We've got a customer who builds benchtop screwdriving and inspection cells and rents them to factories. They need a semi-enclosed ball screw linear module with a 150 mm stroke, lying flat, 500 a year. It moves 25 kg, centred on the carriage, at up to 500 mm/s, does the full stroke in 0.6 s and comes back to the same spot within 0.02 mm. It should push 340 N steadily and 1,020 N in peaks. The rooms are dry, but small screws get dropped on everything and people lean on it, say 100 N. New programmers will run it into either end at full speed and full load, and it has to survive that.

It takes their stock 220 V, 200 W servo without brake: 60 mm frame, 99 long, 0.637 N m at 3,000 rpm, 1.91 N m peak, 50 mm pilot, four M4 on a 70 circle, 11 mm shaft 30 long. Their tool plates have six M5 screws, in two rows 73 apart at 30 pitch. The bed takes M5 from below, in two rows 66 apart at 50 pitch. Keep it under 500 mm long with the motor, 110 wide over everything that sticks out, 85 from bed to tool plate, and 6 kg. Fitters must be able to change the home switch and its lead without opening the module, and to regrease it without unbolting it from the bed.

Factory cost should stay under 450 euros with the motor. Other strokes will follow, so don't make us pay for everything again. We have an ordinary machine shop with sheet metal, welding and printing, plus the usual outside suppliers for castings, forgings, mouldings, profiles, grinding and plating.

## Design

Positions are in mm: x from the middle, y from the motor's mounting face, z up from the bed.

**1. What the move and the crash ask for**

At 2 m/s² the stroke takes 150/500 + 0.5/2 = 0.55 s. That needs (25 + 0.8) × 2 = 52 N for payload and carriage, and less than 100 N with the rotor. So the 340 N push sizes the drive.

The crash sizes the structure. The moving mass carries 25.8 × 0.5²/2 = 3.2 J, and rotor and screw bring it to an estimated 4.8 J, with the motor still pushing.

**2. The lead follows from speed and push**

- 3,000 rpm is 50 turns a second, so 500 mm/s needs a 10 mm lead. A 5 mm lead stops at 250 mm/s.
- At 90% efficiency, 0.637 × 2π × 0.9 / 0.010 = 360 N. About 20 N goes into seals and preload, which leaves 340 N.
- A 20 mm lead would give only 180 N.

I take a rolled 16 x 10 screw of class C7. A ground one costs more and buys lead accuracy, while the brief asks for repeatability.

**3. Motor in line**

A motor folded back beside the body shortens the module, but 85 + 60 = 145 mm breaks the 110 limit. In line, the body's 349 and the motor's 99 make 448, which fits.

**4. Keeping dropped screws out**

A slot in the top with a post through it would be simple, but it lies where screws fall. I fix a closed cover over the screw and let the carriage reach out beneath it on both sides, then rise in two wings. The tool plate's rows, 73 apart, land on the wings. The neck is 6 thick and runs in a 9 mm gap between wall top (z = 55) and cover skirt (z = 64), with 1.5 clear above and below.

The wall tops reach in to x = 29.3, under the cover's edge at 30, and fall outward at 15°, by 3.5 over their width. Flat tops that ended at 32.5 would leave 2.5 open beside the cover, and small screws would roll in. The walls can't reach much further, as the heads of the feet's screws pass them at 29.

**5. One wide rail and one shoulder**

Two narrow rails need two parallel seats and at least two blocks. One 42 mm wide miniature rail with a long block needs one seat and fits between the walls.

Rail, bearing housing and far support all press against the same milled shoulder at x = -21. The two supports do it with a 42 wide tongue. Screw and rail thus share a datum cut in one setting, without dowels. The opposite side has 0.5 of clearance.

The heights stack up from there:
- rail seat 8, top of block 24
- screw axis 44: the nut's flange has flats 40 apart, so its lower flat just clears the block's end cap
- cover 74, tool face 76

**6. Holding the screw**

The motor end takes all thrust in a back-to-back pair of 12 x 28 x 8 angular contact bearings. The bore is 12 because the M12 x 1 locknut must pass over the 10 mm coupling seat. At 10 N m it clamps with about 10/(0.2 × 0.012) = 4.2 kN, four times the peak push.

A steel retainer holds the outer rings with four M3 screws. At 0.4 N m they give 4 × 0.4/(0.2 × 0.003) = 2.7 kN, against 1,020 N. The far bearing floats in its bore, so the screw can grow with heat.

A double-disc clamping coupling, rated 4 N m, joins the shafts. Its discs have a 14.5 bore, so the 30 mm motor shaft runs on inside them and ends 2 short of the screw.

**7. Surviving the ends**

Each end has a 12 thick rubber buffer, 5 mm beyond the stroke. I estimate 5 mm of squeeze at 3.3 kN, with the motor pushing at its rated 340 N. At the far end the nut's screw heads stand 5 proud, so metal meets after 12 - 5 = 7 mm.

- **Far end:** the support backs onto the far plate. Its upper two M4 screws take 94% of the blow, about 1,550 N each, ignoring friction under the foot.
- **Motor end:** the housing pushes on the motor plate, and two M5 screws in the base walls take 1,650 N each on the same terms.

**8. Home switch and leads**

The slot sensor clamps to a T-slot outside the wall. Its lead plugs in from below, snaps into a groove and leaves through a notch in the motor plate. The flag's 50 mm blade covers the sensor up to 25 mm from home, so the drive knows which way to search. Nothing electrical rides on the carriage. The motor's power and encoder plugs are keyed differently.

**9. Making 500 a year**

- **Base, cover, carriage: 6063-T6 extrusions.** Milled from solid, the base would start as 85 × 55 × 334 mm, or 4.2 kg, to leave about 1.2. The profiles also serve the other strokes, which spreads the die cost. Beyond a stroke of about 240 the cover needs a stiffer one, as 100 N then makes it sag 0.6 × (351/261)³ = 1.5 mm, all its clearance. Only mating faces, the sides of the carriage's sole, ends and holes are machined.
- **Motor plate, far plate, housing, far support: milled 6061-T6.** Their holes and faces need machining anyway, and the quantity doesn't pay for casting tools.
- **Retainer: milled C45.** Its screws bend it over the bearing's edge.
- **Collars and locknut: turned.** The collars are then ground parallel, as they set the bearings square.
- **Buffer plate and flag: laser-cut.** The flag is then bent.
- **Buffers: moulded NBR,** 80 Shore A.
- **Nut bar: sawn flat bar.**
- **Bought:** motor, screw with nut, rail with block, bearings, circlip, coupling, sensor, leads, nipples and screws.

**10. Assembly and service**

1. Slide in the nut bar, then the rail with its block, which is 60 wide and doesn't go in from above. Press the rail to the shoulder and screw it down.
2. Slide the carriage in from the far end; its sole is 65 wide, and the upper walls leave only 58.6. Screw it to the block.
3. Build housing, bearings, retainer, buffer and motor plate as a group. Slide it along the groove and fasten it.
4. Push in the screw with its nut and the first collar. Fit the second collar and the locknut, holding the screw by the hexagon socket in its far end.
5. Drive the nut's flange screws through the open far end, now that the bearings hold the nut on its axis.
6. Fit far support, bearing, circlip and far plate. Tighten the support's foot last, with its back on the plate.
7. Fit coupling and motor, clamping from above through the housing's open trough.
8. Fit leads, sensor, flag and cover.

For greasing, the cover comes off with four screws and the carriage goes to the far end. Both nipples are then reached from above.

**11. Check against the brief**

- **Stroke 150, 500 mm/s, 0.6 s:** met; 0.55 s at 2 m/s². If settling needs more than the 0.05 s left, 3 m/s² gives 0.47 s.
- **25 kg:** met in the carriage. Each neck carries 123 N at 14 mm from the block screws' holes, about 7 MPa against a yield of 170. In the guide it depends on the payload's height: at 2 m/s² a limit of 10.9 N m, worked out in the next point, allows its centre 10.9/50 = 0.22 m above the screw. The crash allows far less, as its own point shows.
- **340 N and 1,020 N:** the screw, rated 10.8 kN, and the bearings, about 5 kN each, carry both. The motor's push is to be measured, as its 340 N has nothing to spare, its peak of 1,080 - 20 = 1,060 N only 4%, and both rest on an estimated 20 N of drag; the guide is to be tested. A push at the tool face acts 32 above the screw and tips the carriage with 340 × 0.032 = 10.9 N m. On the block's 57 mm of steel that counts as about 6 × 10.9/0.057 = 1,150 N, or 1.4 kN with the payload. Rated at 8.9 kN, the block then runs about 50 × (8.9/1.4)³ = 12,800 km, or 85 million strokes, so I allow 10.9 N m for continuous running. The test has to include the peaks, which tip it with 33 N m.
- **0.02 mm repeatability:** to be tested. The encoder resolves 10/10,000 = 0.001 mm.
- **Crash at either end:** to be tested; the buffer force is an estimate. The payload's share of it, about 3.1/4.8 × 3 kN = 1.9 kN, acts at least 32 above the screw and tips the guide with over 60 N m. With the payload's centre 0.22 m up it would be 420 N m, or 6 × 420/0.057 = 44 kN on a block rated 8.9 kN: missed. Before release the buyer must give that height and the guide's maker the static moment; a higher payload needs longer, softer buffers or a second block. If the drive goes to its peak of 1,020 N, it adds 5.1 J over those 5 mm where 340 N adds 1.7 J, so I set the drive to hold the motor to its rated 0.637 N m beyond either end of the stroke, and everywhere until it has homed. The 5 mm before the buffer leave it 5/500 = 0.01 s to switch.
- **Dropped screws:** met for those that fall or roll, to be tested for those that bounce. The cover keeps them off the ball screw from above. Past its edge at x = 30 they land on a wall top outside its crest, which lies at 29.6, and the slope leads them outward. Tolerances can use up that 0.4, but a screw's centre falls at least its own radius outside the edge. The side slot is still 9 high, so dropping some on a sample must show whether any bounce in.
- **100 N on the cover:** met along its middle, where it sags about 0.6 mm with 1.5 free. Leaning on one edge also twists it, and is to be tested.
- **Length 500:** met, 448. **Width 110:** met, 98.4 over the sensor. **Tool face 85:** met, 76.
- **6 kg:** estimated at 4.8 to 5.1, to be weighed.
- **Motor, tool plate and bed patterns:** met; four M4 on 70 round a 50 pilot, six M5 at 73 × 30, ten M5 at 66 × 50.
- **Switch and lead changed from outside:** met; two screws and a plug, with the carriage moved clear.
- **Greasing on the bed:** met, but a tool plate across both wings must come off before the cover lifts.
- **450 euros:** not costed; quotes and machining times must be added up before release. Shared profiles, the rolled screw and the single rail serve it.

Weak spots:
- The side slots are open to fine dust, and to small screws that bounce.
- A flat tool plate clears the cover's screw heads by only 0.6 mm.
- The motor's power plug stands 87 above the bed and its lead turns upward, so a tool plate can't reach back over it.
- Without a brake, the module must stay lying.



design.py (build123d, millimetres) builds the pieces and their assembly, and ends with product, the parts list, where each made piece names the folder of its shop programs. Its other words: bodies: what moves as one, the first standing still; joins: how the copies of a body hold; joints: a tree, each at 0 in the pose drawn; flexible: thin and springy; stops: copies that meet at the end of a range; couples: gears, screws, belts and cables; cables: drawn only; order: each copy with the way it comes from, and how far; show: about six seconds of the product at work; carries: the load of its use; yearly: how many are made in a year; spec: the ratings, loads, sizes and flows of such a product; aside: pushed off its place meanwhile; drives: what moves each axis; tools: tool points with their payload; unit: two parts of one bought reducer or screw. Part 1 of 2:

FILE: design.py
"""Semi-enclosed ball screw linear module, 85 wide, 150 stroke, with an in-line 200 W servo motor.

The base, plates, housing, support and cover share the module's datum: x = 0 in the middle,
y = 0 on the motor's mounting face, z = 0 on the underside. A corner is (x, z, radius).
"""

import math

from build123d import *


# Module
WIDTH = 85
LENGTH = 349
STROKE = 150
HOME = 118  # middle of the carriage at its home position
OVERTRAVEL = 5  # from each end of the stroke to its buffer
LEAD_IN = 0.5  # chamfer on bores, spigots and shaft ends
EDGE = 0.3  # chamfer on small pieces and broken edges
SLIP = 0.04  # a spigot is this much under its bore

# Threads: pitch, clearance hole, and the depths of thread and drill in a blind hole
PITCH = {2: 0.4, 2.5: 0.45, 3: 0.5, 4: 0.7, 5: 0.8}
CLEAR = {2: 2.4, 2.5: 2.9, 3: 3.4, 4: 4.5, 5: 5.5}
COUNTERBORE = {4: 8, 5: 9.5}
SUNK_HEADS, HEAD_SUNK = {3: (6.72, 2), 4: (8.96, 2.5)}, 0.04  # ISO 10642: head diameter, key; how far it lies under the face
COUNTERSINK = {d: head + 2 * HEAD_SUNK for d, (head, _) in SUNK_HEADS.items()}
DRILL_POINT = 140
COVER_THREAD = (2.5, 7, 8.5)
M3_LONG = (3, 10, 12)
M3_FLAG = (3, 6, 7.5)
M4_BLIND = (4, 9, 11.5)
M5_BLIND = (5, 13, 15.5)
M5_LOAD = (5, 12, 15)

# Wide miniature profile rail, size 15, with a long block
RAIL_W, RAIL_H, RAIL_L = 42, 9.5, 255
RAIL_Y = 196.5  # its middle; the block stays on it with either buffer squeezed
RAIL_ROWS, RAIL_PITCH, RAIL_PAIRS = 23, 40, 6
RAIL_SINK = 4.5
GUIDE_H = 16  # rail and block together
BLOCK_W, BLOCK_L, BLOCK_STEEL_L, BLOCK_GAP = 60, 73.8, 57, 3.4
BLOCK_HOLES = (45, 35)
BLOCK_THREAD = 4.5
BLOCK_SEAL_T = 1.4
BLOCK_CAP_L = (BLOCK_L - BLOCK_STEEL_L) / 2 - BLOCK_SEAL_T
CAP_SCREW, CAP_SCREW_L, BLOCK_NIPPLE_Z, BLOCK_NIPPLE_THREAD = (25.5, 11), 12, 12.7, 4
BLOCK_NIPPLE_LEAN, BLOCK_NIPPLE_TURN = 45, 35  # its head looks up between the screw and the wall at -x

# Heights
SEAT_Z = 8  # rail seat
LEDGE_Z = 10.5  # seats of the housing and the support
BLOCK_Z = SEAT_Z + GUIDE_H
AXIS_Z = BLOCK_Z + 20
WALL_Z = 55
COVER_Z = 74
WING_Z = COVER_Z + 2

# End plates
MOTOR_PLATE_T, FAR_PLATE_T = 10, 5
SHOULDER_R = 3
MOTOR_PLATE_TOP_W, MOTOR_PLATE_FLAT = 62, 48
MOTOR_PLATE_Z = COVER_Z + 1
PLATE_SINK = 5.5  # counterbores of the motor plate
FAR_PLATE_GAP = 0.3  # under the cover
PLATE_LIFT = 0.5  # both plates end above the base's underside, so that only the base bears on the machine

# Base
BASE_START, BASE_END = MOTOR_PLATE_T, LENGTH - FAR_PLATE_T
WALL_X, BEAD_X = 29.3, 31.5  # inside of the wall's top, which reaches under the cover and clears the foot screws' heads, and of the bead below
WEB_X = 38.5  # inside of the wall beside the guide block
LEDGE_X = 28.5  # a cutter reaches this far between the wall tops
RAIL_RELIEF = 0.5  # rail, housing and support all bear on the shoulder at -x and are clear of the other
TONGUE_H = 2  # under the housing and the support, as wide as the rail
SLOT_LIP = 1.3
SENSOR_Z, SENSOR_SLOT = 38, (3.4, 6.4, 4.9)  # T-slot for M3: mouth, room, depth
LEAD_Z, LEAD_GROOVE = 6, (2.7, 4.6, 4.7)  # its mouth is narrower than the sensor's lead, and keeps it in
BEAD_SCREW = (36.5, 46.5)  # plate screws in the wall's bead
FLOOR_SCREW = (33, 6)  # far plate screws in the floor
MOUNT_ROWS, MOUNT_FIRST, MOUNT_PITCH, MOUNT_PAIRS = 66, 100, 50, 5  # M5 from below; a long screw passes beside the block
MOUNT_DEPTH = 12.5

# Cover
COVER_W, COVER_BAND, COVER_GROOVE_W, COVER_EDGE_R = 60, 39, 1.2, 2
COVER_T, COVER_SLOPE, COVER_SKIRT_Z, COVER_GROOVE_DEPTH, COVER_CROWN_R = 2.5, 15, 64, 0.5, 3
COVER_SCREW_X = 15
COVER_SCREW_Y = (63, LENGTH - 10)

# Carriage
CARRIAGE_L, CARRIAGE_W, WING_W, WING_CHAMFER = 80, 83, 10, 0.5
LOAD_ROWS, LOAD_PITCH = 73, 30
NECK_Z = (WALL_Z + 1.5, COVER_SKIRT_Z - 1.5)  # passes between the wall and the cover
WAIST_W, SOLE_W, SOLE_T = 36, 65, 8.5  # the sole comes in from the open end, under the beads of the walls
LIP_H, LIP_RELIEF = 2, 0.3  # the lip at -x bears on the block's datum side, and the other is clear of it
END_RECESS_W, END_RECESS = 50, 10  # each end is cut back under the cover, for the nut's flange and the buffers
CARRIAGE_END = CARRIAGE_L / 2 - END_RECESS
BLOCK_SCREW_Z = BLOCK_Z + 8
SCREW_WAY = 18

# Ball screw 16 x 10 with a DIN 69051 flanged nut
SCREW_D, SCREW_LEAD, BALL_D = 16, 10, 3.2
NUT_D, NUT_L, NUT_PCD = 28, 57, 38
FLANGE_D, FLANGE_T, FLANGE_FLATS = 48, 10, 40
NUT_SEAT_D, NUT_SEAT_DEPTH = NUT_D + 0.1, NUT_L - FLANGE_T + 1  # a bored pilot, with play for the tolerances of guide and seats
WIPER_D, WIPER_T = 22, 3
NIPPLE_D, NIPPLE_THREAD = 6, 5
DRIVE_END_D, FAR_JOURNAL_L = 10, 11
SCREW_KEY, SCREW_KEY_DEPTH = 5, 6  # hexagon socket in the far end, which holds the screw while the locknut is tightened
CIRCLIP_GROOVE_D, CIRCLIP_GROOVE_W, CIRCLIP_T = 9.6, 1.1, 1

# Bearings: bore, outside, width, outside of the inner ring
FIXED_BEARING = (12, 28, 8, 17.1)  # 7001
FAR_BEARING = (10, 26, 8, 15.1)  # 6000
MOTOR_REAR_BEARING = (8, 22, 7, 12.5)  # 608
JOURNAL_D, HOUSING_BORE, BEARING_W = FIXED_BEARING[:3]
FAR_JOURNAL_D, SUPPORT_BORE, FAR_BEARING_W = FAR_BEARING[:3]

# The stack at the motor end
COUPLING_D, COUPLING_L, COUPLING_Y, HUB_L = 29, 33, 10, 11
DISC_BORE, DISC_BOLT_R = 14.5, 11  # this size lets a shaft run on into its discs: the motor's has 1.75 a side there, and ends 2 short of the screw
CLAMP_X, CLAMP_FROM_END, CLAMP_SEAT = 10, 5, 3.5
JOURNAL_Y = COUPLING_Y + COUPLING_L
DRIVE_END_Y = JOURNAL_Y - HUB_L
LOCKNUT_AF, LOCKNUT_T, LOCKNUT_PITCH = 18, 6, 1
LOCKNUT_FACE_D, LOCKNUT_CHAMFER = 17.5, 30
LOCKNUT_Y = JOURNAL_Y + 0.5
SET_SCREW_L, SET_SCREW_TIP_D, SET_SCREW_TIP_OUT, SET_SCREW_TIP_L = 4, 1.4, 0.7, 1.5
COLLAR_D, COLLAR_T, COLLAR_BORE = 17, 1.5, JOURNAL_D + 0.03
BEARINGS_Y = LOCKNUT_Y + LOCKNUT_T + COLLAR_T
THREAD_Y = BEARINGS_Y + 2 * BEARING_W + COLLAR_T  # where the ball thread begins

# Bearing housing
RETAINER_W, RETAINER_T, RETAINER_R, RETAINER_PCD = 38, 3, 4, 38
RETAINER_SPIGOT, RETAINER_SPIGOT_D, RETAINER_RELIEF_D = 1, HOUSING_BORE - 0.1, 24
RETAINER_Y = BEARINGS_Y + 2 * BEARING_W + RETAINER_SPIGOT
RETAINER_GAP = 0.7  # so that its screws bear on the outer rings, whatever their width
HOUSING_FACE = RETAINER_Y - RETAINER_GAP
HOUSING_W, HOUSING_CHAMFER = 42, 2
HOUSING_TOP = COVER_Z - COVER_T
FOOT_W, FOOT_T, FOOT_SCREW_X = 59, 11, 25.5
FOOT_Z = LEDGE_Z + FOOT_T
HOUSING_SCREW_Y = (17, 60)
POCKET_W, POCKET_END, SHOULDER_BORE = 32, BEARINGS_Y - 2.5, 24
SPIGOT_D, SPIGOT_L, SPIGOT_TOP = 40, 3, AXIS_Z + 6
HOUSING_END_SCREW = (15, 16.5)
NIPPLE_ROOM_D, NIPPLE_ROOM_DEPTH, NIPPLE_ROOM_Z = 12, 6, SEAT_Z + BLOCK_NIPPLE_Z  # takes the block's nipple in an overrun

# Buffers of 80 Shore A and far support
# 25 kg at 500 mm/s, with rotor and screw, carry 4.8 J. With the rated thrust behind them they squeeze a buffer by 5 mm;
# metal meets metal only after 7 mm, at either end.
OVERRUN_N = 3300  # the buffer's force at that squeeze
BUFFER_W, BUFFER_ARM_W, BUFFER_BORE, BUFFER_T = 36, 16, 22, 12
BUFFER_CORNER_R, BUFFER_NOTCH_R = 2, 5.5
BUFFER_PEG_D, BUFFER_PEG_L, BUFFER_PEG_X = 3, 1.5, 15
PEG_HOLE_D, PEG_HOLE_DEPTH = BUFFER_PEG_D + 0.2, BUFFER_PEG_L + 0.5
BUFFER_PLATE_T = 3
FAR_BUFFER_Y = HOME + STROKE + OVERTRAVEL + CARRIAGE_END + FLANGE_T
SUPPORT_FACE = FAR_BUFFER_Y + BUFFER_T + BUFFER_PLATE_T
SUPPORT_W, SUPPORT_R = 38, 3
SUPPORT_SCREW_Y = (SUPPORT_FACE + BASE_END) / 2
SCREW_END_Y = BASE_END - 1
FAR_BEARING_Y = SCREW_END_Y - FAR_JOURNAL_L

# Flag and home sensor
FLAG_T, FLAG_BEND_R, FLAG_OUT = 1, 1.2, 7
FLAG_L, FLAG_TAB_L, FLAG_CORNER_R = 50, 60, 1
FLAG_TOP, FLAG_TAB_Z, FLAG_STEP_Z, FLAG_TIP_Z = 70, 60, WALL_Z + 1, 47
FLAG_SCREW_Y, FLAG_SCREW_Z = 15, 65.5
SENSOR_OUT, SENSOR_T, SENSOR_GAP = 13.4, 6.4, 5
SENSOR_TOP, SENSOR_BOTTOM, SENSOR_GAP_DEPTH = 16, -6.2, 9  # from its screws
SENSOR_EARS, SENSOR_EAR_T, SENSOR_PITCH = 26, 3.7, 19
SENSOR_PIN_D, SENSOR_PIN_L, SENSOR_PIN_PITCH, SENSOR_KEY = 0.8, 6, 2.54, (2.5, 1.8)
SENSOR_PLUG = (11.8, 5.3, 12)
NUT_BAR = (3, 28, 6)

# The sensor's lead lies in the base's groove and leaves through a notch in the motor plate
LEAD_D, LEAD_NOTCH_W = 3, 4
LEAD_X = WIDTH / 2 - (SLOT_LIP + LEAD_GROOVE[2]) / 2

# Servo motor, 60 frame; its z runs back from the mounting face, its y is up
MOTOR_W, MOTOR_L, MOTOR_FLANGE_T, MOTOR_CORNER_R = 60, 99, 6.5, 3
MOTOR_PILOT_D, MOTOR_PILOT_L, MOTOR_PCD, MOTOR_SHAFT_D, MOTOR_SHAFT_L = 50, 3, 70, 11, 30
MOTOR_RECESS = MOTOR_PILOT_L + 0.5
FLUTE_X, FLUTE_R, FLUTE_EDGE_R = 20, 4, 2
MOTOR_SEAMS, MOTOR_BACK, SEAM_CHAMFER = (51.5, 56), 96, 0.3
DOME_D = (51, 38)
TIE_SPOT, TIE_POCKET_W, TIE_POCKET_DEPTH = (-16.6, 26.6), 6.4, 3.5
STATOR_D, STATOR_BORE, STATOR_Z, STATOR_TEETH, TOOTH_W, COIL_OVERHANG = 53, 29, (14, 42), 12, 3.6, 4
WINDING_RING_R, MOTOR_WIRE_D, SOCKET_FOOT_Y, SOCKET_H = 22, 1.3, STATOR_D / 2 - 1, 8.5
POWER_SOCKET, ENCODER_SOCKET = (11, 5), (10, 7)  # one is wider and the other deeper, so neither plug goes on the wrong one
ENCODER_SOCKET_H, ENCODER_PIN_D, ENCODER_PIN_PITCH, ENCODER_PINS, ENCODER_CORES_D = 7, 0.8, 1.5, (5, 3), 3
MOTOR_REAR_BEARING_Z, CODE_DISC_Z, ENCODER_BOARD_Z, ENCODER_HEADER_Y = 53, 72, 76, 8
POWER_PLUG_Z, POWER_PLUG_W, POWER_PLUG_TOP_W, POWER_PLUG_TOP_END = (42, 74), 36, 30, 66
POWER_PLUG_H, POWER_LEAD_Y, POWER_LEAD_TOP, POWER_SCREW_Y = 13, 36, 56, 35
POWER_SCREW_X, POWER_SCREW_Z, POWER_ELBOW_Z = 14, 54.4, 36
POWER_SOCKET_Z, ENCODER_SOCKET_Z, POWER_PLUG_ROOM = 47, 87, (11, 6, 6.5)
ENCODER_PLUG_Z, ENCODER_PLUG_W, ENCODER_PLUG_RIDGE = (77, 94), 22.8, 90.3
ENCODER_TILT, ENCODER_PLUG_FRONT_H, ENCODER_PLUG_BACK_H = 30, 1.5, 4
ENCODER_SCREW_X, ENCODER_LEAD_Z, ENCODER_LEAD_L = 8, 83.7, 20.5
MOTOR_LEAD_D = 7
LEAD_ENTRY_D, ENCODER_ENTRY_L = MOTOR_LEAD_D - 1.2, 3.5  # the way for a lead's cores into its plug
PLUG_SCREW_L, PLUG_THREAD_END, PLUG_PIN_X = 10, 11.5, (-3.6, -1.2, 1.2, 3.6)
EARTH_SCREW, EARTH_SCREW_L = (13, 18.5), 3  # inside the rear end shield

X, Y, Z = Vector(1, 0, 0), Vector(0, 1, 0), Vector(0, 0, 1)
UP = (Align.CENTER, Align.CENTER, Align.MIN)
DOWN = (Align.CENTER, Align.CENTER, Align.MAX)
SLOPE = math.tan(math.radians(COVER_SLOPE))


def pair(x, *rest):
    return [(-x, *rest), (x, *rest)]


def square(pcd):
    """Four holes at 45 degrees on a bolt circle."""
    a = pcd / 2 * math.cos(math.radians(45))
    return pair(a, -a) + pair(a, a)


def quartered(x, y):
    return [(x, y), (-y, x), (-x, -y), (y, -x)]


# Hole patterns
RAIL_HOLES = [p for k in range(RAIL_PAIRS) for p in pair(RAIL_ROWS / 2, (k - (RAIL_PAIRS - 1) / 2) * RAIL_PITCH)]
RAIL_SCREWS = [(x, RAIL_Y + y) for x, y in RAIL_HOLES]
MOUNT_HOLES = [p for k in range(MOUNT_PAIRS) for p in pair(MOUNT_ROWS / 2, MOUNT_FIRST + k * MOUNT_PITCH)]
HOUSING_SCREWS = [p for y in HOUSING_SCREW_Y for p in pair(FOOT_SCREW_X, y)]
SUPPORT_SCREWS = pair(FOOT_SCREW_X, SUPPORT_SCREW_Y)
COVER_SCREWS = [p for y in COVER_SCREW_Y for p in pair(COVER_SCREW_X, y)]
BLOCK_SCREWS = [p for way in (-1, 1) for p in pair(BLOCK_HOLES[0] / 2, way * BLOCK_HOLES[1] / 2)]
LOAD_HOLES = [p for k in (-1, 0, 1) for p in pair(LOAD_ROWS / 2, k * LOAD_PITCH)]
NUT_SCREWS = [(x, AXIS_Z + z) for x, z in square(NUT_PCD)]
RETAINER_SCREWS = [(x, AXIS_Z + z) for x, z in square(RETAINER_PCD)]
BUFFER_SCREWS = RETAINER_SCREWS
BUFFER_PEGS = pair(BUFFER_PEG_X, 0)
MOTOR_SCREWS = [(x, AXIS_Z + z) for x, z in square(MOTOR_PCD)]
MOTOR_PLATE_SCREWS = pair(*BEAD_SCREW) + pair(*HOUSING_END_SCREW)
FAR_PLATE_SCREWS = pair(*BEAD_SCREW) + pair(*FLOOR_SCREW)
TIE_SCREWS = quartered(*TIE_SPOT)
BACK_SCREWS = [(-x, y) for x, y in TIE_SCREWS]


def across(y):
    """The plane of a cross-section: its x is the module's x, its y the module's z."""
    return Plane.XZ.offset(-y)


def at_y(y, spots):
    return [(x, y, z) for x, z in spots]


def at_z(z, spots):
    return [(x, y, z) for x, y in spots]


def facing(way, points):
    """Places on a face that looks this way, for holes and screws."""
    return [Location(Plane(origin=point, z_dir=way)) for point in points]


def mirrored(half):
    return half + [(-x, z, r) for x, z, r in reversed(half)]


def outline(corners, plane=Plane.XY):
    with BuildSketch(plane) as shape:
        Polygon(*[corner[:2] for corner in corners], align=None)
        for u, v, radius in corners:
            if radius:
                fillet(shape.vertices().sort_by_distance((u, v, 0))[0], radius)
    return shape.sketch


def turned(points):
    """Half the section of a round piece about z, from (diameter, z)."""
    return outline([(d / 2, z, 0) for d, z in points], Plane.XZ)


def tapped_hole(d, thread, drilled):
    """The room of a blind tapped hole, below z = 0."""
    core = d - PITCH[d]
    point = core / 2 / math.tan(math.radians(DRILL_POINT / 2))
    with BuildPart() as room:
        revolve(turned([(0, 0), (d, 0), (d, -thread), (core, -thread), (core, -drilled), (0, -drilled - point)]), Axis.Z)
    return room.part


def seat(d, depth):
    """The room of a bore with its lead-in, below z = 0."""
    with BuildPart() as room:
        revolve(turned([(0, 0), (d + 2 * LEAD_IN, 0), (d, -LEAD_IN), (d, -depth), (0, -depth)]), Axis.Z)
    return room.part


def t_slot(z, mouth, room, depth):
    side = WIDTH / 2
    lower = [(side, -mouth / 2), (side - SLOT_LIP, -mouth / 2), (side - SLOT_LIP, -room / 2), (side - depth, -room / 2)]
    return [(x, z + dz, 0.4) for x, dz in lower] + [(x, z - dz, 0.4) for x, dz in reversed(lower)]


def wall_top(x):
    """The height of the wall's top, which falls outward so that dropped screws roll off."""
    return WALL_Z - (x - WALL_X) * SLOPE


def base_section(stock=0):
    """The channel; as extruded, it has stock on the underside, the seats and the shoulders."""
    side, slot_back, gutter = WIDTH / 2, WIDTH / 2 - SENSOR_SLOT[2] - 3, LEDGE_Z - 0.5
    half = [
        (side, -stock, stock), *t_slot(LEAD_Z, *LEAD_GROOVE), *t_slot(SENSOR_Z, *SENSOR_SLOT),
        (side, wall_top(side), 2), (WALL_X, WALL_Z, 0.3), (WALL_X, WALL_Z - 3, 0.5), (BEAD_X, WALL_Z - 4, 0.5),
        (BEAD_X, SENSOR_Z + 4, 1), (slot_back, SENSOR_Z + 1, 2), (slot_back, SENSOR_Z - 6, 2), (WEB_X, SENSOR_Z - 10, 3),
        (WEB_X, gutter + 5, 3), (WEB_X - 5, gutter, 2), (LEDGE_X, gutter, 0), (LEDGE_X, LEDGE_Z + stock, 0),
    ]
    datum, clear = -RAIL_W / 2 + stock, RAIL_W / 2 + RAIL_RELIEF - stock
    floor = [(clear, LEDGE_Z + stock, 0), (clear, SEAT_Z + stock, 0), (datum, SEAT_Z + stock, 0), (datum, LEDGE_Z + stock, 0)]
    return half + floor + mirrored(half)[len(half):]


def make_base():
    with BuildPart() as base:
        extrude(outline(base_section(), across(BASE_START)), BASE_END - BASE_START, dir=Y)
        with Locations(*at_z(LEDGE_Z, RAIL_SCREWS + HOUSING_SCREWS + SUPPORT_SCREWS)):
            Hole(4 / 2, LEDGE_Z)
        with Locations(*at_z(0, MOUNT_HOLES)):
            Cylinder(5 / 2, MOUNT_DEPTH, align=UP, mode=Mode.SUBTRACT)
        with Locations(*facing(-Y, at_y(BASE_START, pair(*BEAD_SCREW)))):
            add(tapped_hole(*M5_BLIND), mode=Mode.SUBTRACT)
        with Locations(*facing(Y, at_y(BASE_END, FAR_PLATE_SCREWS))):
            add(tapped_hole(*M4_BLIND), mode=Mode.SUBTRACT)
    return base.part


def under_cover(gap):
    """Eave and crown of a line that runs so far inside the cover's top."""
    side = COVER_W / 2 - gap
    crown = COVER_BAND / 2 + COVER_GROOVE_W - gap * math.tan(math.radians(COVER_SLOPE / 2))
    return (side, COVER_Z - gap - (side - crown) * SLOPE), (crown, COVER_Z - gap)


def cover_section():
    (eave, crown), (inner_eave, inner_crown) = under_cover(0), under_cover(COVER_T)
    band, floor = COVER_BAND / 2, COVER_Z - COVER_GROOVE_DEPTH
    return mirrored([(*inner_crown, COVER_CROWN_R), (*inner_eave, 0.5), (inner_eave[0], COVER_SKIRT_Z, 0.6), (eave[0], COVER_SKIRT_Z, 0.6),
                     (*eave, COVER_EDGE_R), (*crown, 0), (crown[0], floor, 0.2), (band, floor, 0.2), (band, COVER_Z, 0)])


def make_cover():
    with BuildPart() as cover:
        extrude(outline(cover_section(), across(BASE_START)), LENGTH - BASE_START, dir=Y)
        with Locations(*at_z(COVER_Z, COVER_SCREWS)):
            Hole(CLEAR[COVER_THREAD[0]] / 2)
    return cover.part


def plate_shoulder(top_w):
    return [(WIDTH / 2, PLATE_LIFT, 1), (WIDTH / 2, wall_top(WIDTH / 2), SHOULDER_R), (top_w / 2, wall_top(top_w / 2), SHOULDER_R)]


def motor_plate_outline():
    drop = (MOTOR_PLATE_TOP_W - MOTOR_PLATE_FLAT) / 2 * SLOPE
    return mirrored([*plate_shoulder(MOTOR_PLATE_TOP_W), (MOTOR_PLATE_TOP_W / 2, MOTOR_PLATE_Z - drop, COVER_EDGE_R),
                     (MOTOR_PLATE_FLAT / 2, MOTOR_PLATE_Z, COVER_EDGE_R)])


def make_motor_plate():
    with BuildPart() as plate:
        extrude(outline(motor_plate_outline(), across(0)), MOTOR_PLATE_T, dir=Y)
        with Locations(*facing(-Y, [(0, 0, AXIS_Z)])):  # 60 frame servo face: pilot 50 H7, M4 on a 70 circle
            add(seat(MOTOR_PILOT_D, MOTOR_RECESS), mode=Mode.SUBTRACT)
        with Locations(*facing(Y, [(0, MOTOR_PLATE_T, AXIS_Z)])):
            add(seat(SPIGOT_D, MOTOR_PLATE_T), mode=Mode.SUBTRACT)
        with Locations(*facing(-Y, at_y(0, MOTOR_SCREWS))):
            Hole(4 / 2)
        with Locations(*facing(-Y, at_y(0, MOTOR_PLATE_SCREWS))):
            CounterBoreHole(CLEAR[5] / 2, COUNTERBORE[5] / 2, PLATE_SINK)
        with BuildSketch(across(0)):
            with Locations((WIDTH / 2, LEAD_Z)):
                SlotCenterToCenter(WIDTH - 2 * LEAD_X, LEAD_NOTCH_W)
        extrude(amount=MOTOR_PLATE_T, dir=Y, mode=Mode.SUBTRACT)
    return plate.part


def far_plate_outline():
    eave, crown = under_cover(COVER_T + FAR_PLATE_GAP)
    step = COVER_W / 2 - eave[0]
    return mirrored([*plate_shoulder(COVER_W), (COVER_W / 2, COVER_SKIRT_Z - step - 0.5, 1),
                     (eave[0], COVER_SKIRT_Z - 0.5, SHOULDER_R), (*eave, 1), (*crown, COVER_CROWN_R)])


def make_far_plate():
    with BuildPart() as plate:
        extrude(outline(far_plate_outline(), across(BASE_END)), FAR_PLATE_T, dir=Y)
        with Locations(*facing(Y, at_y(LENGTH, FAR_PLATE_SCREWS))):
            CounterSinkHole(CLEAR[4] / 2, COUNTERSINK[4] / 2, counter_sink_angle=90)
    return plate.part


def carriage_section(stock=0):
    """Sole, waist, neck and wings; as extruded, it has stock on the block's seat, its lips, the sole's sides and the wing tops."""
    side, inner, foot = CARRIAGE_W / 2, CARRIAGE_W / 2 - WING_W, BLOCK_Z - LIP_H
    sole, edge = BLOCK_Z + SOLE_T, WING_CHAMFER + stock
    half = [
        (SOLE_W / 2 + stock, foot, stock), (SOLE_W / 2 + stock, sole, stock),
        (WAIST_W / 2, sole, 2), (WAIST_W / 2, NECK_Z[0], 2), (side, NECK_Z[0], 0.5),
        (side, WING_Z - WING_CHAMFER, 0), (side - edge, WING_Z + stock, 0), (inner + edge, WING_Z + stock, 0),
        (inner, WING_Z - WING_CHAMFER, 0), (inner, NECK_Z[1], 1),
    ]
    datum, clear = stock - BLOCK_W / 2, BLOCK_W / 2 + LIP_RELIEF - stock
    return mirrored(half) + [(datum - LEAD_IN, foot, 0), (datum, foot + LEAD_IN, 0), (datum, BLOCK_Z - stock, 0),
                             (clear, BLOCK_Z - stock, 0), (clear, foot + LEAD_IN, 0), (clear + LEAD_IN, foot, 0)]


def make_carriage():
    """Its origin lies under its middle, level with the module's underside."""
    with BuildPart() as carriage:
        extrude(outline(carriage_section(), across(0)), CARRIAGE_L / 2, both=True)
        with Locations((0, -CARRIAGE_L / 2, 0), (0, CARRIAGE_L / 2, 0)):
            Box(END_RECESS_W, 2 * END_RECESS, WING_Z, align=UP, mode=Mode.SUBTRACT)
        with Locations(*facing(Y, [(0, CARRIAGE_END, AXIS_Z)])):  # seat of a DIN 69051 nut, body 28
            Hole(SCREW_WAY / 2)
            add(seat(NUT_SEAT_D, NUT_SEAT_DEPTH), mode=Mode.SUBTRACT)
        with Locations(*facing(Y, at_y(CARRIAGE_END, NUT_SCREWS))):
            add(tapped_hole(*M5_BLIND), mode=Mode.SUBTRACT)
        with Locations(*at_z(NECK_Z[1], BLOCK_SCREWS)):
            CounterBoreHole(CLEAR[4] / 2, COUNTERBORE[4] / 2, NECK_Z[1] - BLOCK_SCREW_Z)
        with Locations(*at_z(WING_Z, LOAD_HOLES)):
            add(tapped_hole(*M5_LOAD), mode=Mode.SUBTRACT)
        with Locations(*facing(X, [(CARRIAGE_W / 2, y, z) for y, z in pair(FLAG_SCREW_Y, FLAG_SCREW_Z)])):
            add(tapped_hole(*M3_FLAG), mode=Mode.SUBTRACT)
    return carriage.part


def tongue(start, end):
    """Stands in the rail's groove under a screw support, and bears on the same shoulder as the rail."""
    with BuildPart() as key:
        with Locations((0, (start + end) / 2, LEDGE_Z)):
            Box(RAIL_W, end - start, TONGUE_H, align=DOWN)
        chamfer(key.faces().sort_by(Axis.Z)[0].edges().filter_by(Axis.Y), LEAD_IN)
    return key.part


def make_housing():
    """Holds the fixed bearings; its open trough takes the coupling, and its spigot centres the motor plate."""
    side, spigot = HOUSING_W / 2, SPIGOT_D - SLIP
    section = mirrored([(FOOT_W / 2, LEDGE_Z, 0), (FOOT_W / 2, FOOT_Z, 0), (side, FOOT_Z, 0),
                        (side, HOUSING_TOP - HOUSING_CHAMFER, 0), (side - HOUSING_CHAMFER, HOUSING_TOP, 0)])
    with BuildPart() as housing:
        with Locations(*facing(-Y, [(0, BASE_START, AXIS_Z)])):
            Cylinder(spigot / 2, SPIGOT_L, align=UP)
        chamfer(housing.faces().sort_by(Axis.Y)[0].edges(), LEAD_IN)
        split(bisect_by=Plane.XY.offset(SPIGOT_TOP), keep=Keep.BOTTOM)
        extrude(outline(section, across(BASE_START)), HOUSING_FACE - BASE_START, dir=Y)
        add(tongue(BASE_START, HOUSING_FACE))
        with BuildSketch(across(POCKET_END)):
            with Locations((0, AXIS_Z)):
                Circle(POCKET_W / 2)
                Rectangle(POCKET_W, HOUSING_TOP, align=(Align.CENTER, Align.MIN))
        extrude(amount=POCKET_END, mode=Mode.SUBTRACT)
        with Locations(*facing(Y, [(0, HOUSING_FACE, AXIS_Z)])):  # seat of the 7001 pair, 28 H7
            Hole(SHOULDER_BORE / 2)
            add(seat(HOUSING_BORE, HOUSING_FACE - BEARINGS_Y), mode=Mode.SUBTRACT)
        with Locations(*facing(Y, at_y(HOUSING_FACE, RETAINER_SCREWS))):
            add(tapped_hole(*M3_LONG), mode=Mode.SUBTRACT)
        with Locations(*facing(-Y, at_y(BASE_START, pair(*HOUSING_END_SCREW)))):
            add(tapped_hole(*M5_BLIND), mode=Mode.SUBTRACT)
        with Locations(*at_z(HOUSING_TOP, COVER_SCREWS[:2])):
            add(tapped_hole(*COVER_THREAD), mode=Mode.SUBTRACT)
        with Locations(*at_z(FOOT_Z, HOUSING_SCREWS)):
            Hole(CLEAR[4] / 2, FOOT_T)
        with Locations(*facing(Y, [(0, HOUSING_FACE, NIPPLE_ROOM_Z)])):
            Hole(NIPPLE_ROOM_D / 2, NIPPLE_ROOM_DEPTH)
    return housing.part


def support_outline(sole):
    """The far support above a flat sole at that height."""
    return mirrored([(FOOT_W / 2, sole, 0), (FOOT_W / 2, FOOT_Z, 1), (SUPPORT_W / 2, FOOT_Z, SUPPORT_R), (SUPPORT_W / 2, HOUSING_TOP, 1)])


def make_far_support():
    """The far bearing floats in its bore; its back bears on the far plate, which takes a blow on the buffer."""
    with BuildPart() as support:
        extrude(outline(support_outline(LEDGE_Z), across(SUPPORT_FACE)), BASE_END - SUPPORT_FACE, dir=Y)
        add(tongue(SUPPORT_FACE, BASE_END))
        with Locations(*facing(Y, [(0, BASE_END, AXIS_Z)])):  # seat of the 6000 bearing, 26 H7
            add(seat(SUPPORT_BORE, BASE_END - SUPPORT_FACE), mode=Mode.SUBTRACT)
        with Locations(*facing(-Y, at_y(SUPPORT_FACE, BUFFER_SCREWS))):
            add(tapped_hole(*M3_LONG), mode=Mode.SUBTRACT)
        with Locations(*at_z(HOUSING_TOP, COVER_SCREWS[2:])):
            add(tapped_hole(*COVER_THREAD), mode=Mode.SUBTRACT)
        with Locations(*at_z(FOOT_Z, SUPPORT_SCREWS)):
            Hole(CLEAR[4] / 2, FOOT_T)
    return support.part


def make_retainer():
    """Clamps the outer rings of the fixed bearings, and is the steel core of the buffer at the motor end."""
    with BuildPart() as retainer:
        with BuildSketch():
            RectangleRounded(RETAINER_W, RETAINER_W, RETAINER_R)
        extrude(amount=RETAINER_T)
        Cylinder(RETAINER_SPIGOT_D / 2, RETAINER_SPIGOT, align=DOWN)
        chamfer(retainer.faces().sort_by(Axis.Z)[0].edges(), EDGE)
        Cylinder(RETAINER_RELIEF_D / 2, RETAINER_SPIGOT, align=DOWN, mode=Mode.SUBTRACT)
        with Locations((0, 0, RETAINER_T)):
            Hole(BUFFER_BORE / 2)
            with Locations(*BUFFER_PEGS):
                Hole(PEG_HOLE_D / 2, PEG_HOLE_DEPTH)
            with Locations(*square(RETAINER_PCD)):
                CounterSinkHole(CLEAR[3] / 2, COUNTERSINK[3] / 2, counter_sink_angle=90)
    return retainer.part


def make_collar():
    with BuildPart() as collar:
        Cylinder(COLLAR_D / 2, COLLAR_T, align=UP)
        Hole(COLLAR_BORE / 2)
        chamfer(collar.faces().sort_by(Axis.Z)[-1].edges(), EDGE)
    return collar.part


def make_locknut():
    """M12 x 1, for a standard socket that goes in through the motor plate; it bears with its face at z = LOCKNUT_T."""
    corners = LOCKNUT_AF / math.cos(math.radians(30))
    drop = (corners + 1 - LOCKNUT_FACE_D) / 2 * math.tan(math.radians(LOCKNUT_CHAMFER))
    with BuildPart() as nut:
        with BuildSketch():
            RegularPolygon(corners / 2, 6)
        extrude(amount=LOCKNUT_T)
        revolve(turned([(0, 0), (LOCKNUT_FACE_D, 0), (corners + 1, drop), (corners + 1, LOCKNUT_T - drop), (LOCKNUT_FACE_D, LOCKNUT_T), (0, LOCKNUT_T)]),
                Axis.Z, mode=Mode.INTERSECT)
        Hole(JOURNAL_D / 2)
        with Locations(*facing(-Y, [(0, 0, LOCKNUT_T / 2)])):
            Cylinder(3 / 2, LOCKNUT_AF, align=UP, mode=Mode.SUBTRACT)
    return nut.part


def make_buffer_plate():
    """The steel core of the far buffer; its screws lie flush."""
    with BuildPart() as plate:
        with BuildSketch():
            RectangleRounded(RETAINER_W, RETAINER_W, RETAINER_R)
        extrude(amount=BUFFER_PLATE_T)
        with Locations((0, 0, BUFFER_PLATE_T)):
            Hole(BUFFER_BORE / 2)
            with Locations(*BUFFER_PEGS):
                Hole(PEG_HOLE_D / 2)
            with Locations(*square(RETAINER_PCD)):
                CounterSinkHole(CLEAR[3] / 2, COUNTERSINK[3] / 2, counter_sink_angle=90)
    return plate.part


def make_buffer():
    """A cross whose notches leave its plate's screws and the heads on the nut's flange free; two pegs place it for bonding."""
    tip, arm = BUFFER_W / 2, BUFFER_ARM_W / 2
    notch = [(tip, arm, BUFFER_CORNER_R), (arm, arm, BUFFER_NOTCH_R), (arm, tip, BUFFER_CORNER_R)]
    with BuildPart() as buffer:
        extrude(outline([(*quartered(x, y)[k], r) for k in range(4) for x, y, r in notch]), BUFFER_T, dir=Z)
        Hole(BUFFER_BORE / 2)
        fillet(buffer.faces().sort_by(Axis.Z)[-1].edges(), LEAD_IN)
        with Locations(*BUFFER_PEGS):
            Cylinder(BUFFER_PEG_D / 2, BUFFER_PEG_L, align=DOWN)
        chamfer(buffer.edges().group_by(Axis.Z)[0], EDGE)
    return buffer.part


def flag_outline(tip):
    """The flag seen from the side, with the blade's edge at that height."""
    corners = [(FLAG_L / 2, tip), (FLAG_L / 2, FLAG_TAB_Z), (FLAG_TAB_L / 2, FLAG_TAB_Z), (FLAG_TAB_L / 2, FLAG_TOP)]
    return mirrored([(y, z, FLAG_CORNER_R) for y, z in corners])


def make_flag():
    """Its origin is the carriage's; the blade hangs in the sensor's gap."""
    wing, blade, outer = CARRIAGE_W / 2, WIDTH / 2 + FLAG_OUT, FLAG_BEND_R + FLAG_T
    section = [(wing, FLAG_TOP, 0), (wing, FLAG_STEP_Z, outer), (blade - FLAG_T, FLAG_STEP_Z, FLAG_BEND_R), (blade - FLAG_T, FLAG_TIP_Z, 0),
               (blade, FLAG_TIP_Z, 0), (blade, FLAG_STEP_Z + FLAG_T, outer), (wing + FLAG_T, FLAG_STEP_Z + FLAG_T, FLAG_BEND_R), (wing + FLAG_T, FLAG_TOP, 0)]
    with BuildPart() as flag:
        extrude(outline(section, across(0)), FLAG_TAB_L, both=True)
        extrude(outline(flag_outline(FLAG_TIP_Z), Plane.YZ), WIDTH, dir=X, mode=Mode.INTERSECT)
        with Locations(*facing(X, [(wing, y, z) for y, z in pair(FLAG_SCREW_Y, FLAG_SCREW_Z)])):
            Hole(CLEAR[3] / 2)
    return flag.part


def make_nut_bar():
    """Lies behind the lips of the T-slot, and is drawn against them by the sensor's screws."""
    with BuildPart() as bar:
        Box(*NUT_BAR)
        with Locations(*facing(X, [(0, y, 0) for (y,) in pair(SENSOR_PITCH / 2)])):
            Hole(3 / 2)
    return bar.part


# Bought: guide

def rail_section(play=0):
    side, top, track = RAIL_W / 2 + play, RAIL_H + play, RAIL_H - 2.8
    return mirrored([(side - 0.5, 0, 0), (side, 0.5, 0), (side, track - 1.4, 0), (side - 1.4, track, 1), (side, track + 1.4, 0), (side, top - 0.4, 0), (side - 0.4, top, 0)])


def make_rail():
    with BuildPart() as rail:
        extrude(outline(rail_section(), across(0)), RAIL_L / 2, both=True)
        with Locations(*at_z(RAIL_H, RAIL_HOLES)):
            CounterBoreHole(CLEAR[4] / 2, COUNTERBORE[4] / 2, RAIL_SINK)
    return rail.part


def block_slice(length, inset):
    """A length of the guide block from y = 0, drawn in by inset at its top and sides."""
    side = BLOCK_W / 2 - inset
    with BuildPart() as piece:
        extrude(outline(mirrored([(side, BLOCK_GAP, 0.5), (side, GUIDE_H - inset, 0.5)]), across(0)), length, dir=Y)
        extrude(outline(rail_section(0.1), across(0)), length, dir=Y, mode=Mode.SUBTRACT)
        with Locations(*facing(Y, at_y(0, pair(*CAP_SCREW)) + at_y(length, pair(*CAP_SCREW)))):
            Cylinder(2 / 2, CAP_SCREW_L + 2, mode=Mode.SUBTRACT)
        if inset:
            with Locations(*facing(Y, [(0, length, BLOCK_NIPPLE_Z)])):
                Hole(3 / 2)
    return piece.part


def make_guide_block():
    with BuildPart() as block:
        with Locations((0, -BLOCK_STEEL_L / 2, 0)):
            add(block_slice(BLOCK_STEEL_L, 0))
        with Locations(*at_z(GUIDE_H, BLOCK_SCREWS)):
            Cylinder(4 / 2, BLOCK_THREAD, align=DOWN, mode=Mode.SUBTRACT)
    return block.part


def make_block_cap():
    """Turns the balls round at each end of the block."""
    with BuildPart() as cap:
        add(block_slice(BLOCK_CAP_L, 0.3))
    return cap.part


def make_block_seal():
    with BuildPart() as seal:
        add(block_slice(BLOCK_SEAL_T, 0.5))
    return seal.part


def make_block_nipple():
    """An elbow, whose head leans toward -y; the guide's maker fits it in the end cap that faces the motor."""
    knee = Location((0, 0, 2.5), (BLOCK_NIPPLE_LEAN, 0, 0))
    with BuildPart() as head:
        revolve(turned([(0, 0), (2.2, 0), (2.2, 3), (3.2, 3.7), (2, 4.9), (0, 4.9)]), Axis.Z)
    with BuildPart() as nipple:
        with BuildSketch():
            RegularPolygon(2, 6, major_radius=False)
        extrude(amount=3.5)
        Cylinder(3 / 2, BLOCK_NIPPLE_THREAD, align=DOWN)
        with Locations(knee):
            add(head.part)
            Cylinder(0.4, 5, align=UP, mode=Mode.SUBTRACT)
        with Locations((0, 0, 3)):
            Cylinder(0.6, 3 + BLOCK_NIPPLE_THREAD, align=DOWN, mode=Mode.SUBTRACT)
    return nipple.part


def make_block_plug():
    """Shuts the grease port of the other end cap."""
    return pan_screw(3, BLOCK_NIPPLE_THREAD, 4.5, 1.3)


def make_block_cap_screw():
    return pan_screw(2, CAP_SCREW_L, 3.5, 1.3)


# Bought: ball screw

def make_ball_screw():
    """Its z is the module's y."""
    c, groove = LEAD_IN, FAR_BEARING_Y + FAR_BEARING_W
    profile = [
        (0, DRIVE_END_Y), (DRIVE_END_D - 2 * c, DRIVE_END_Y), (DRIVE_END_D, DRIVE_END_Y + c), (DRIVE_END_D, JOURNAL_Y),
        (JOURNAL_D - 2 * c, JOURNAL_Y), (JOURNAL_D, JOURNAL_Y + c), (JOURNAL_D, THREAD_Y),
        (SCREW_D - c, THREAD_Y), (SCREW_D, THREAD_Y + c), (SCREW_D, FAR_BEARING_Y - 2 * c), (SCREW_D - 4 * c, FAR_BEARING_Y),
        (FAR_JOURNAL_D, FAR_BEARING_Y), (FAR_JOURNAL_D, groove), (CIRCLIP_GROOVE_D, groove), (CIRCLIP_GROOVE_D, groove + CIRCLIP_GROOVE_W),
        (FAR_JOURNAL_D, groove + CIRCLIP_GROOVE_W), (FAR_JOURNAL_D, SCREW_END_Y - c), (FAR_JOURNAL_D - 2 * c, SCREW_END_Y), (0, SCREW_END_Y),
    ]
    ball_circle = SCREW_D / 2 + 0.2
    with BuildPart() as track:
        with BuildLine():
            turn = Helix(SCREW_LEAD, SCREW_LEAD, ball_circle)
        with BuildSketch(Plane.XZ):
            with Locations((ball_circle, 0)):
                Circle(BALL_D / 2)
        sweep(path=turn, is_frenet=True)
    first = THREAD_Y + 2 * BALL_D
    with BuildPart() as screw:
        revolve(turned(profile), Axis.Z)
        with BuildSketch(Plane.XY.offset(SCREW_END_Y)):
            RegularPolygon(SCREW_KEY / 2, 6, major_radius=False)
        extrude(amount=-SCREW_KEY_DEPTH, mode=Mode.SUBTRACT)
        with Locations(*[Location((0, 0, first + k * SCREW_LEAD), (0, 0, 90)) for k in range(int((FAR_BEARING_Y - first - BALL_D) // SCREW_LEAD))]):
            add(track.part, mode=Mode.SUBTRACT, clean=False)
    return screw.part


def make_ball_nut():
    """The flange seats on z = 0, with the body below; the oil hole is in the flat at -y."""
    with BuildPart() as nut:
        Cylinder((NUT_D - 0.02) / 2, NUT_L - FLANGE_T, align=DOWN)
        chamfer(nut.faces().sort_by(Axis.Z)[0].edges(), 0.8)
        with BuildSketch():
            Circle(FLANGE_D / 2)
            Rectangle(FLANGE_D, FLANGE_FLATS, mode=Mode.INTERSECT)
        extrude(amount=FLANGE_T)
        Hole(SCREW_D / 2 + 0.2)
        with Locations(*square(NUT_PCD), *pair(NUT_PCD / 2, 0)):
            Hole(CLEAR[5] / 2)
        with Locations((0, 0, FLANGE_T - NUT_L), (0, 0, FLANGE_T - WIPER_T)):
            Cylinder(WIPER_D / 2, WIPER_T, align=UP, mode=Mode.SUBTRACT)
        with Locations(*facing(-Y, [(0, -FLANGE_FLATS / 2, FLANGE_T / 2)])):
            CounterBoreHole(1, NIPPLE_D / 2, NIPPLE_THREAD + 1, FLANGE_FLATS / 2)
    return nut.part


def make_nut_wiper():
    with BuildPart() as wiper:
        Cylinder(WIPER_D / 2, WIPER_T, align=UP)
        Hole(SCREW_D / 2 + 0.1)
    return wiper.part


def make_grease_nipple():
    """DIN 3405 funnel type, low enough to pass under the cover."""
    with BuildPart() as nipple:
        with BuildSketch():
            RegularPolygon(7 / 2, 6, major_radius=False)
        extrude(amount=3)
        Cylinder(NIPPLE_D / 2, NIPPLE_THREAD, align=DOWN)
        with Locations((0, 0, 3)):
            CounterSinkHole(0.9, 2.6, counter_sink_angle=120)
    return nipple.part


# Bought: bearings and coupling

def inner_ring(bore, outside, width, land):
    with BuildPart() as ring:
        Cylinder(land / 2, width, align=UP)
        Hole(bore / 2)
        chamfer(ring.edges().filter_by(GeomType.CIRCLE).group_by(SortBy.RADIUS)[0], 0.3)
    return ring.part


def outer_ring(bore, outside, width, land):
    """With its balls and seals."""
    with BuildPart() as ring:
        Cylinder(outside / 2, width, align=UP)
        chamfer(ring.edges().filter_by(GeomType.CIRCLE), 0.3)
        Hole(land / 2 + 0.1)
        with Locations((0, 0, 0), (0, 0, width)):
            Cylinder(outside / 2 - 2.4, 0.6, mode=Mode.SUBTRACT)
    return ring.part


def make_fixed_bearing_inner():
    return inner_ring(*FIXED_BEARING)


def make_fixed_bearing_outer():
    return outer_ring(*FIXED_BEARING)


def make_far_bearing_inner():
    return inner_ring(*FAR_BEARING)


def make_far_bearing_outer():
    return outer_ring(*FAR_BEARING)


def make_circlip():
    inner, lug, back, gap, lug_w = CIRCLIP_GROOVE_D / 2, 3.3, 1.8, 2.4, 3
    with BuildPart() as ring:
        with BuildSketch():
            with Locations((0, 0.2 * back)):
                Circle(inner + 0.8 * back)
            with Locations((0, -0.6 * inner)):
                Rectangle(gap + 2 * lug_w, inner + lug, align=(Align.CENTER, Align.MAX))
            Circle(inner + lug, mode=Mode.INTERSECT)
            Circle(inner, mode=Mode.SUBTRACT)
            Rectangle(gap, inner + 2 * lug, align=(Align.CENTER, Align.MAX), mode=Mode.SUBTRACT)
            with Locations(*pair((gap + lug_w) / 2, -6)):
                Circle(0.75, mode=Mode.SUBTRACT)
        extrude(amount=CIRCLIP_T)
    return ring.part


def coupling_hub(bore):
    """Slit on its +x side, where a screw from +y draws it shut; its outer end is z = 0."""
    with BuildPart() as hub:
        Cylinder(COUPLING_D / 2, HUB_L, align=UP)
        Hole(bore / 2)
        chamfer(hub.faces().sort_by(Axis.Z)[0].edges(), LEAD_IN)
        Box(COUPLING_D, 1, HUB_L, align=(Align.MIN, Align.CENTER, Align.MIN), mode=Mode.SUBTRACT)
        with Locations(*facing(Y, [(CLAMP_X, 0, CLAMP_FROM_END)])):
            Hole(3 / 2)
            Cylinder(CLEAR[3] / 2, COUPLING_D, align=UP, mode=Mode.SUBTRACT)
        with Locations(*facing(Y, [(CLAMP_X, CLAMP_SEAT, CLAMP_FROM_END)])):
            Cylinder(3, COUPLING_D, align=UP, mode=Mode.SUBTRACT)
    return hub.part


def make_coupling_motor_hub():
    return coupling_hub(MOTOR_SHAFT_D)


def make_coupling_screw_hub():
    return coupling_hub(DRIVE_END_D)


def make_coupling_discs():
    """Two packs of spring steel discs with a spacer between, each bolted crosswise to a hub and to the spacer."""
    half = COUPLING_L / 2 - HUB_L
    with BuildPart() as middle:
        Cylinder(COUPLING_D / 2, 2 * half - 5.2)
        with Locations((0, 0, half - 1.3), (0, 0, 1.3 - half)):
            Cylinder(COUPLING_D / 2 - 0.5, 0.6)
        with Locations(*pair(DISC_BOLT_R, 0)):
            Cylinder(2.5, 2 * half - 2.6)
        with Locations(*[(0, y, z) for y in (-DISC_BOLT_R, DISC_BOLT_R) for z in (half - 0.5, 0.5 - half)]):
            Cylinder(2.5, 1)
        Hole(DISC_BORE / 2)
    return middle.part


# Bought: servo motor

def motor_body(start, end):
    """A length of the motor's square body, fluted at its corners for the fixing screws."""
    side = MOTOR_W / 2
    corner = [(side, FLUTE_X, FLUTE_EDGE_R), (FLUTE_X, FLUTE_X, FLUTE_R), (FLUTE_X, side, FLUTE_EDGE_R)]
    corners = [(*quartered(x, y)[k], r) for k in range(4) for x, y, r in corner]
    with BuildPart() as body:
        extrude(outline(corners, Plane.XY.offset(start)), end - start, dir=Z)
        chamfer(body.faces().filter_by(Plane.XY).edges(), SEAM_CHAMFER)
    return body.part


def tie_pockets(z, width):
    """Pockets for the heads of the motor's own screws, open to its sides; wide ones run out into the flutes."""
    with BuildSketch(Plane.XY.offset(z)) as pockets:
        with PolarLocations(0, 4):
            with Locations((TIE_SPOT[0] + TIE_POCKET_W / 2, TIE_SPOT[1] - TIE_POCKET_W / 2)):
                RectangleRounded(width, 2 * TIE_POCKET_W, 3, align=(Align.MAX, Align.MIN))
    return pockets.sketch


def encoder_plug_height(z):
    return MOTOR_W / 2 + ENCODER_PLUG_FRONT_H + (z - ENCODER_PLUG_Z[0]) * math.tan(math.radians(ENCODER_TILT))


ENCODER_WAY = Vector(0, math.cos(math.radians(ENCODER_TILT)), -math.sin(math.radians(ENCODER_TILT)))
ENCODER_SPOTS = [(x, encoder_plug_height(ENCODER_LEAD_Z), ENCODER_LEAD_Z) for x in (-ENCODER_SCREW_X, 0, ENCODER_SCREW_X)]
POWER_SPOTS = pair(POWER_SCREW_X, POWER_SCREW_Y, POWER_SCREW_Z)

def make_motor_flange():
    with BuildPart() as flange:
        with BuildSketch():
            RectangleRounded(MOTOR_W, MOTOR_W, MOTOR_CORNER_R)
        extrude(amount=MOTOR_FLANGE_T)
        Cylinder((MOTOR_PILOT_D - SLIP / 2) / 2, MOTOR_PILOT_L, align=DOWN)
        chamfer(flange.faces().sort_by(Axis.Z)[0].edges(), LEAD_IN)
        Cylinder(STATOR_D / 2, BEARING_W + 0.5, align=UP)
        Cylinder(HOUSING_BORE / 2, MOTOR_L, align=UP, mode=Mode.SUBTRACT)
        Hole(WIPER_D / 2)
        with Locations(*square(MOTOR_PCD)):
            Hole(CLEAR[4] / 2)
        with Locations(*TIE_SCREWS):
            Hole(3 / 2)
        extrude(tie_pockets(0, TIE_POCKET_W), TIE_POCKET_DEPTH, dir=Z, mode=Mode.SUBTRACT)
    return flange.part


def make_motor_seal():
    with BuildPart() as seal:
        revolve(turned([(WIPER_D, -MOTOR_PILOT_L), (WIPER_D, -0.2), (WIPER_D - 3, -0.2), (WIPER_D - 3, -2), (JOURNAL_D + 3, -2),
                        (JOURNAL_D + 2, -0.6), (JOURNAL_D - 0.4, -1), (JOURNAL_D + 2, -MOTOR_PILOT_L)]), Axis.Z)
    return seal.part


def socket_section(size, z, play=0):
    """The outline of a socket on the motor's top; one cut corner keys its plug."""
    w, d = size[0] / 2 + play, size[1] / 2 + play
    return outline([(-w, -d, 0), (w, -d, 0), (w, d - 1.5, 0), (w - 1.5, d, 0), (-w, d, 0)], Plane(origin=(0, SOCKET_FOOT_Y, z), x_dir=X, z_dir=Y))


def make_motor_frame():
    with BuildPart() as frame:
        add(motor_body(MOTOR_FLANGE_T, MOTOR_SEAMS[0]))
        Hole(STATOR_D / 2, MOTOR_L)
        with Locations(*TIE_SCREWS):
            Hole(3 / 2, MOTOR_L)
        extrude(socket_section(POWER_SOCKET, POWER_SOCKET_Z), MOTOR_W, dir=Y, mode=Mode.SUBTRACT)
    return frame.part


def make_motor_stator():
    with BuildPart() as stator:
        with BuildSketch(Plane.XY.offset(STATOR_Z[0])):
            Circle(STATOR_D / 2)
            Circle(STATOR_D / 2 - 3, mode=Mode.SUBTRACT)
            with PolarLocations(STATOR_BORE / 2 - 1, STATOR_TEETH):
                Rectangle((STATOR_D - STATOR_BORE) / 2, TOOTH_W, align=(Align.MIN, Align.CENTER))
                Rectangle(2, TOOTH_W + 2.4, align=(Align.MIN, Align.CENTER))
            Circle(STATOR_BORE / 2, mode=Mode.SUBTRACT)
        extrude(amount=STATOR_Z[1] - STATOR_Z[0])
    return stator.part


def make_motor_winding():
    """A coil on each tooth, joined by a ring at the back."""
    stack, middle, inner, outer = STATOR_Z[1] - STATOR_Z[0], sum(STATOR_Z) / 2, STATOR_BORE / 2 + 1.5, STATOR_D / 2 - 3.6
    with BuildPart() as coil:
        with BuildSketch(Plane.YZ.offset(inner)):
            with Locations((0, middle)):
                RectangleRounded(TOOTH_W + 4.6, stack + 2 * COIL_OVERHANG, 3)
                Rectangle(TOOTH_W, stack, mode=Mode.SUBTRACT)
        extrude(amount=outer - inner)
    with BuildPart() as winding:
        with PolarLocations(0, STATOR_TEETH):
            add(coil.part)
        ring = STATOR_Z[1] + COIL_OVERHANG
        revolve(turned([(2 * inner + 2, ring - 0.5), (2 * WINDING_RING_R, ring - 0.5), (2 * WINDING_RING_R, ring + 2.5), (2 * inner + 2, ring + 2.5)]), Axis.Z)
    return winding.part


def make_motor_rotor():
    """Shaft, rotor iron and magnet ring."""
    magnets, rear = STATOR_BORE - 1, MOTOR_REAR_BEARING[0]
    with BuildPart() as rotor:
        revolve(turned([
            (0, -MOTOR_SHAFT_L), (MOTOR_SHAFT_D - 2 * LEAD_IN, -MOTOR_SHAFT_L), (MOTOR_SHAFT_D, LEAD_IN - MOTOR_SHAFT_L), (MOTOR_SHAFT_D, -4),
            (JOURNAL_D, -4), (JOURNAL_D, BEARING_W), (JOURNAL_D + 3, BEARING_W), (JOURNAL_D + 3, STATOR_Z[0]), (magnets, STATOR_Z[0]),
            (magnets, STATOR_Z[1]), (rear + 3, STATOR_Z[1]), (rear + 3, MOTOR_REAR_BEARING_Z), (rear, MOTOR_REAR_BEARING_Z),
            (rear, CODE_DISC_Z + 1), (0, CODE_DISC_Z + 1)]), Axis.Z)
    return rotor.part


def make_motor_front_bearing_inner():
    return inner_ring(*FIXED_BEARING)


def make_motor_front_bearing_outer():
    return outer_ring(*FIXED_BEARING)


def make_motor_rear_bearing_inner():
    return inner_ring(*MOTOR_REAR_BEARING)


def make_motor_rear_bearing_outer():
    return outer_ring(*MOTOR_REAR_BEARING)


def make_motor_shield():
    """The rear end shield, with the bearing's boss and three posts for the encoder's board."""
    _, seat_d, seat_w, land = MOTOR_REAR_BEARING
    with BuildPart() as shield:
        add(motor_body(*MOTOR_SEAMS))
        with Locations((0, 0, MOTOR_SEAMS[1])):
            Cylinder(seat_d / 2 + 3, MOTOR_REAR_BEARING_Z + seat_w + 2 - MOTOR_SEAMS[1], align=UP)
            with PolarLocations(21, 3, start_angle=90):
                Cylinder(2, ENCODER_BOARD_Z - MOTOR_SEAMS[1], align=UP)
        Cylinder(seat_d / 2, MOTOR_REAR_BEARING_Z + seat_w, align=UP, mode=Mode.SUBTRACT)
        Hole(land / 2 + 1, MOTOR_L)
        with Locations(*TIE_SCREWS, *BACK_SCREWS):
            Hole(3 / 2, MOTOR_L)
        with Locations(*facing(Y, POWER_SPOTS)):
            Hole(2 / 2, PLUG_THREAD_END)
        with Locations(*facing(-Z, [(*EARTH_SCREW, MOTOR_SEAMS[0])])):
            Hole(2 / 2, EARTH_SCREW_L + 0.6)
    return shield.part


def make_encoder_disc():
    bore = MOTOR_REAR_BEARING[0]
    with BuildPart() as disc:
        revolve(turned([(bore, CODE_DISC_Z - 7), (16, CODE_DISC_Z - 7), (16, CODE_DISC_Z), (36, CODE_DISC_Z), (36, CODE_DISC_Z + 1), (bore, CODE_DISC_Z + 1)]), Axis.Z)
    return disc.part


def make_encoder_board():
    """With the reading head that straddles the disc, the line driver, and the header of its lead."""
    with BuildPart() as board:
        with Locations((0, 0, ENCODER_BOARD_Z)):
            Cylinder(23.5, 1.6, align=UP)
            with Locations((0, -18, 0)):
                Box(10, 9, 8, align=DOWN)
            with Locations((-9, -6, 1.6), (9, -6, 1.6)):
                Box(7, 10, 1.6, align=UP)
            with Locations((0, ENCODER_HEADER_Y, 1.6)):
                Box(12, 5, 1.4, align=UP)
        with Locations((0, 0, CODE_DISC_Z + 0.5)):
            Cylinder(19, 2.4, mode=Mode.SUBTRACT)
    return board.part


def make_encoder_cover():
    top, back = MOTOR_W / 2, ENCODER_PLUG_Z[1]
    boss = [(back, DOME_D[1] / 2 - 3, 0), (back, top + ENCODER_PLUG_BACK_H, 0), (MOTOR_L, top - 1.5, 0), (MOTOR_L, DOME_D[1] / 2 - 3, 0)]
    with BuildPart() as cover:
        add(motor_body(MOTOR_SEAMS[1], MOTOR_BACK))
        with Locations((0, 0, MOTOR_BACK)):
            Cone(DOME_D[0] / 2, DOME_D[1] / 2, MOTOR_L - MOTOR_BACK, align=UP)
        extrude(outline(boss, Plane.ZY), ENCODER_PLUG_W / 2, both=True)
        Cylinder(STATOR_D / 2, MOTOR_BACK - 2.5, align=UP, mode=Mode.SUBTRACT)
        with Locations(*BACK_SCREWS):
            Hole(3 / 2, MOTOR_L)
        extrude(tie_pockets(MOTOR_SEAMS[1], 2 * TIE_POCKET_W), TIE_POCKET_DEPTH + 0.5, dir=Z, mode=Mode.SUBTRACT)
        extrude(socket_section(ENCODER_SOCKET, ENCODER_SOCKET_Z), MOTOR_W, dir=Y, mode=Mode.SUBTRACT)
        with Locations(*facing(ENCODER_WAY, ENCODER_SPOTS[::2])):
            Hole(2 / 2, PLUG_THREAD_END + 2)
    return cover.part


def make_motor_socket():
    """Four ways for U, V, W and earth; it stands in the motor's top under the power plug."""
    with BuildPart() as socket:
        extrude(socket_section(POWER_SOCKET, 0), SOCKET_H - 0.5, dir=Y)
        with Locations(*facing(Y, [(x, SOCKET_FOOT_Y, 0) for x in PLUG_PIN_X])):
            Hole(MOTOR_WIRE_D / 2 + 0.1)
    return socket.part
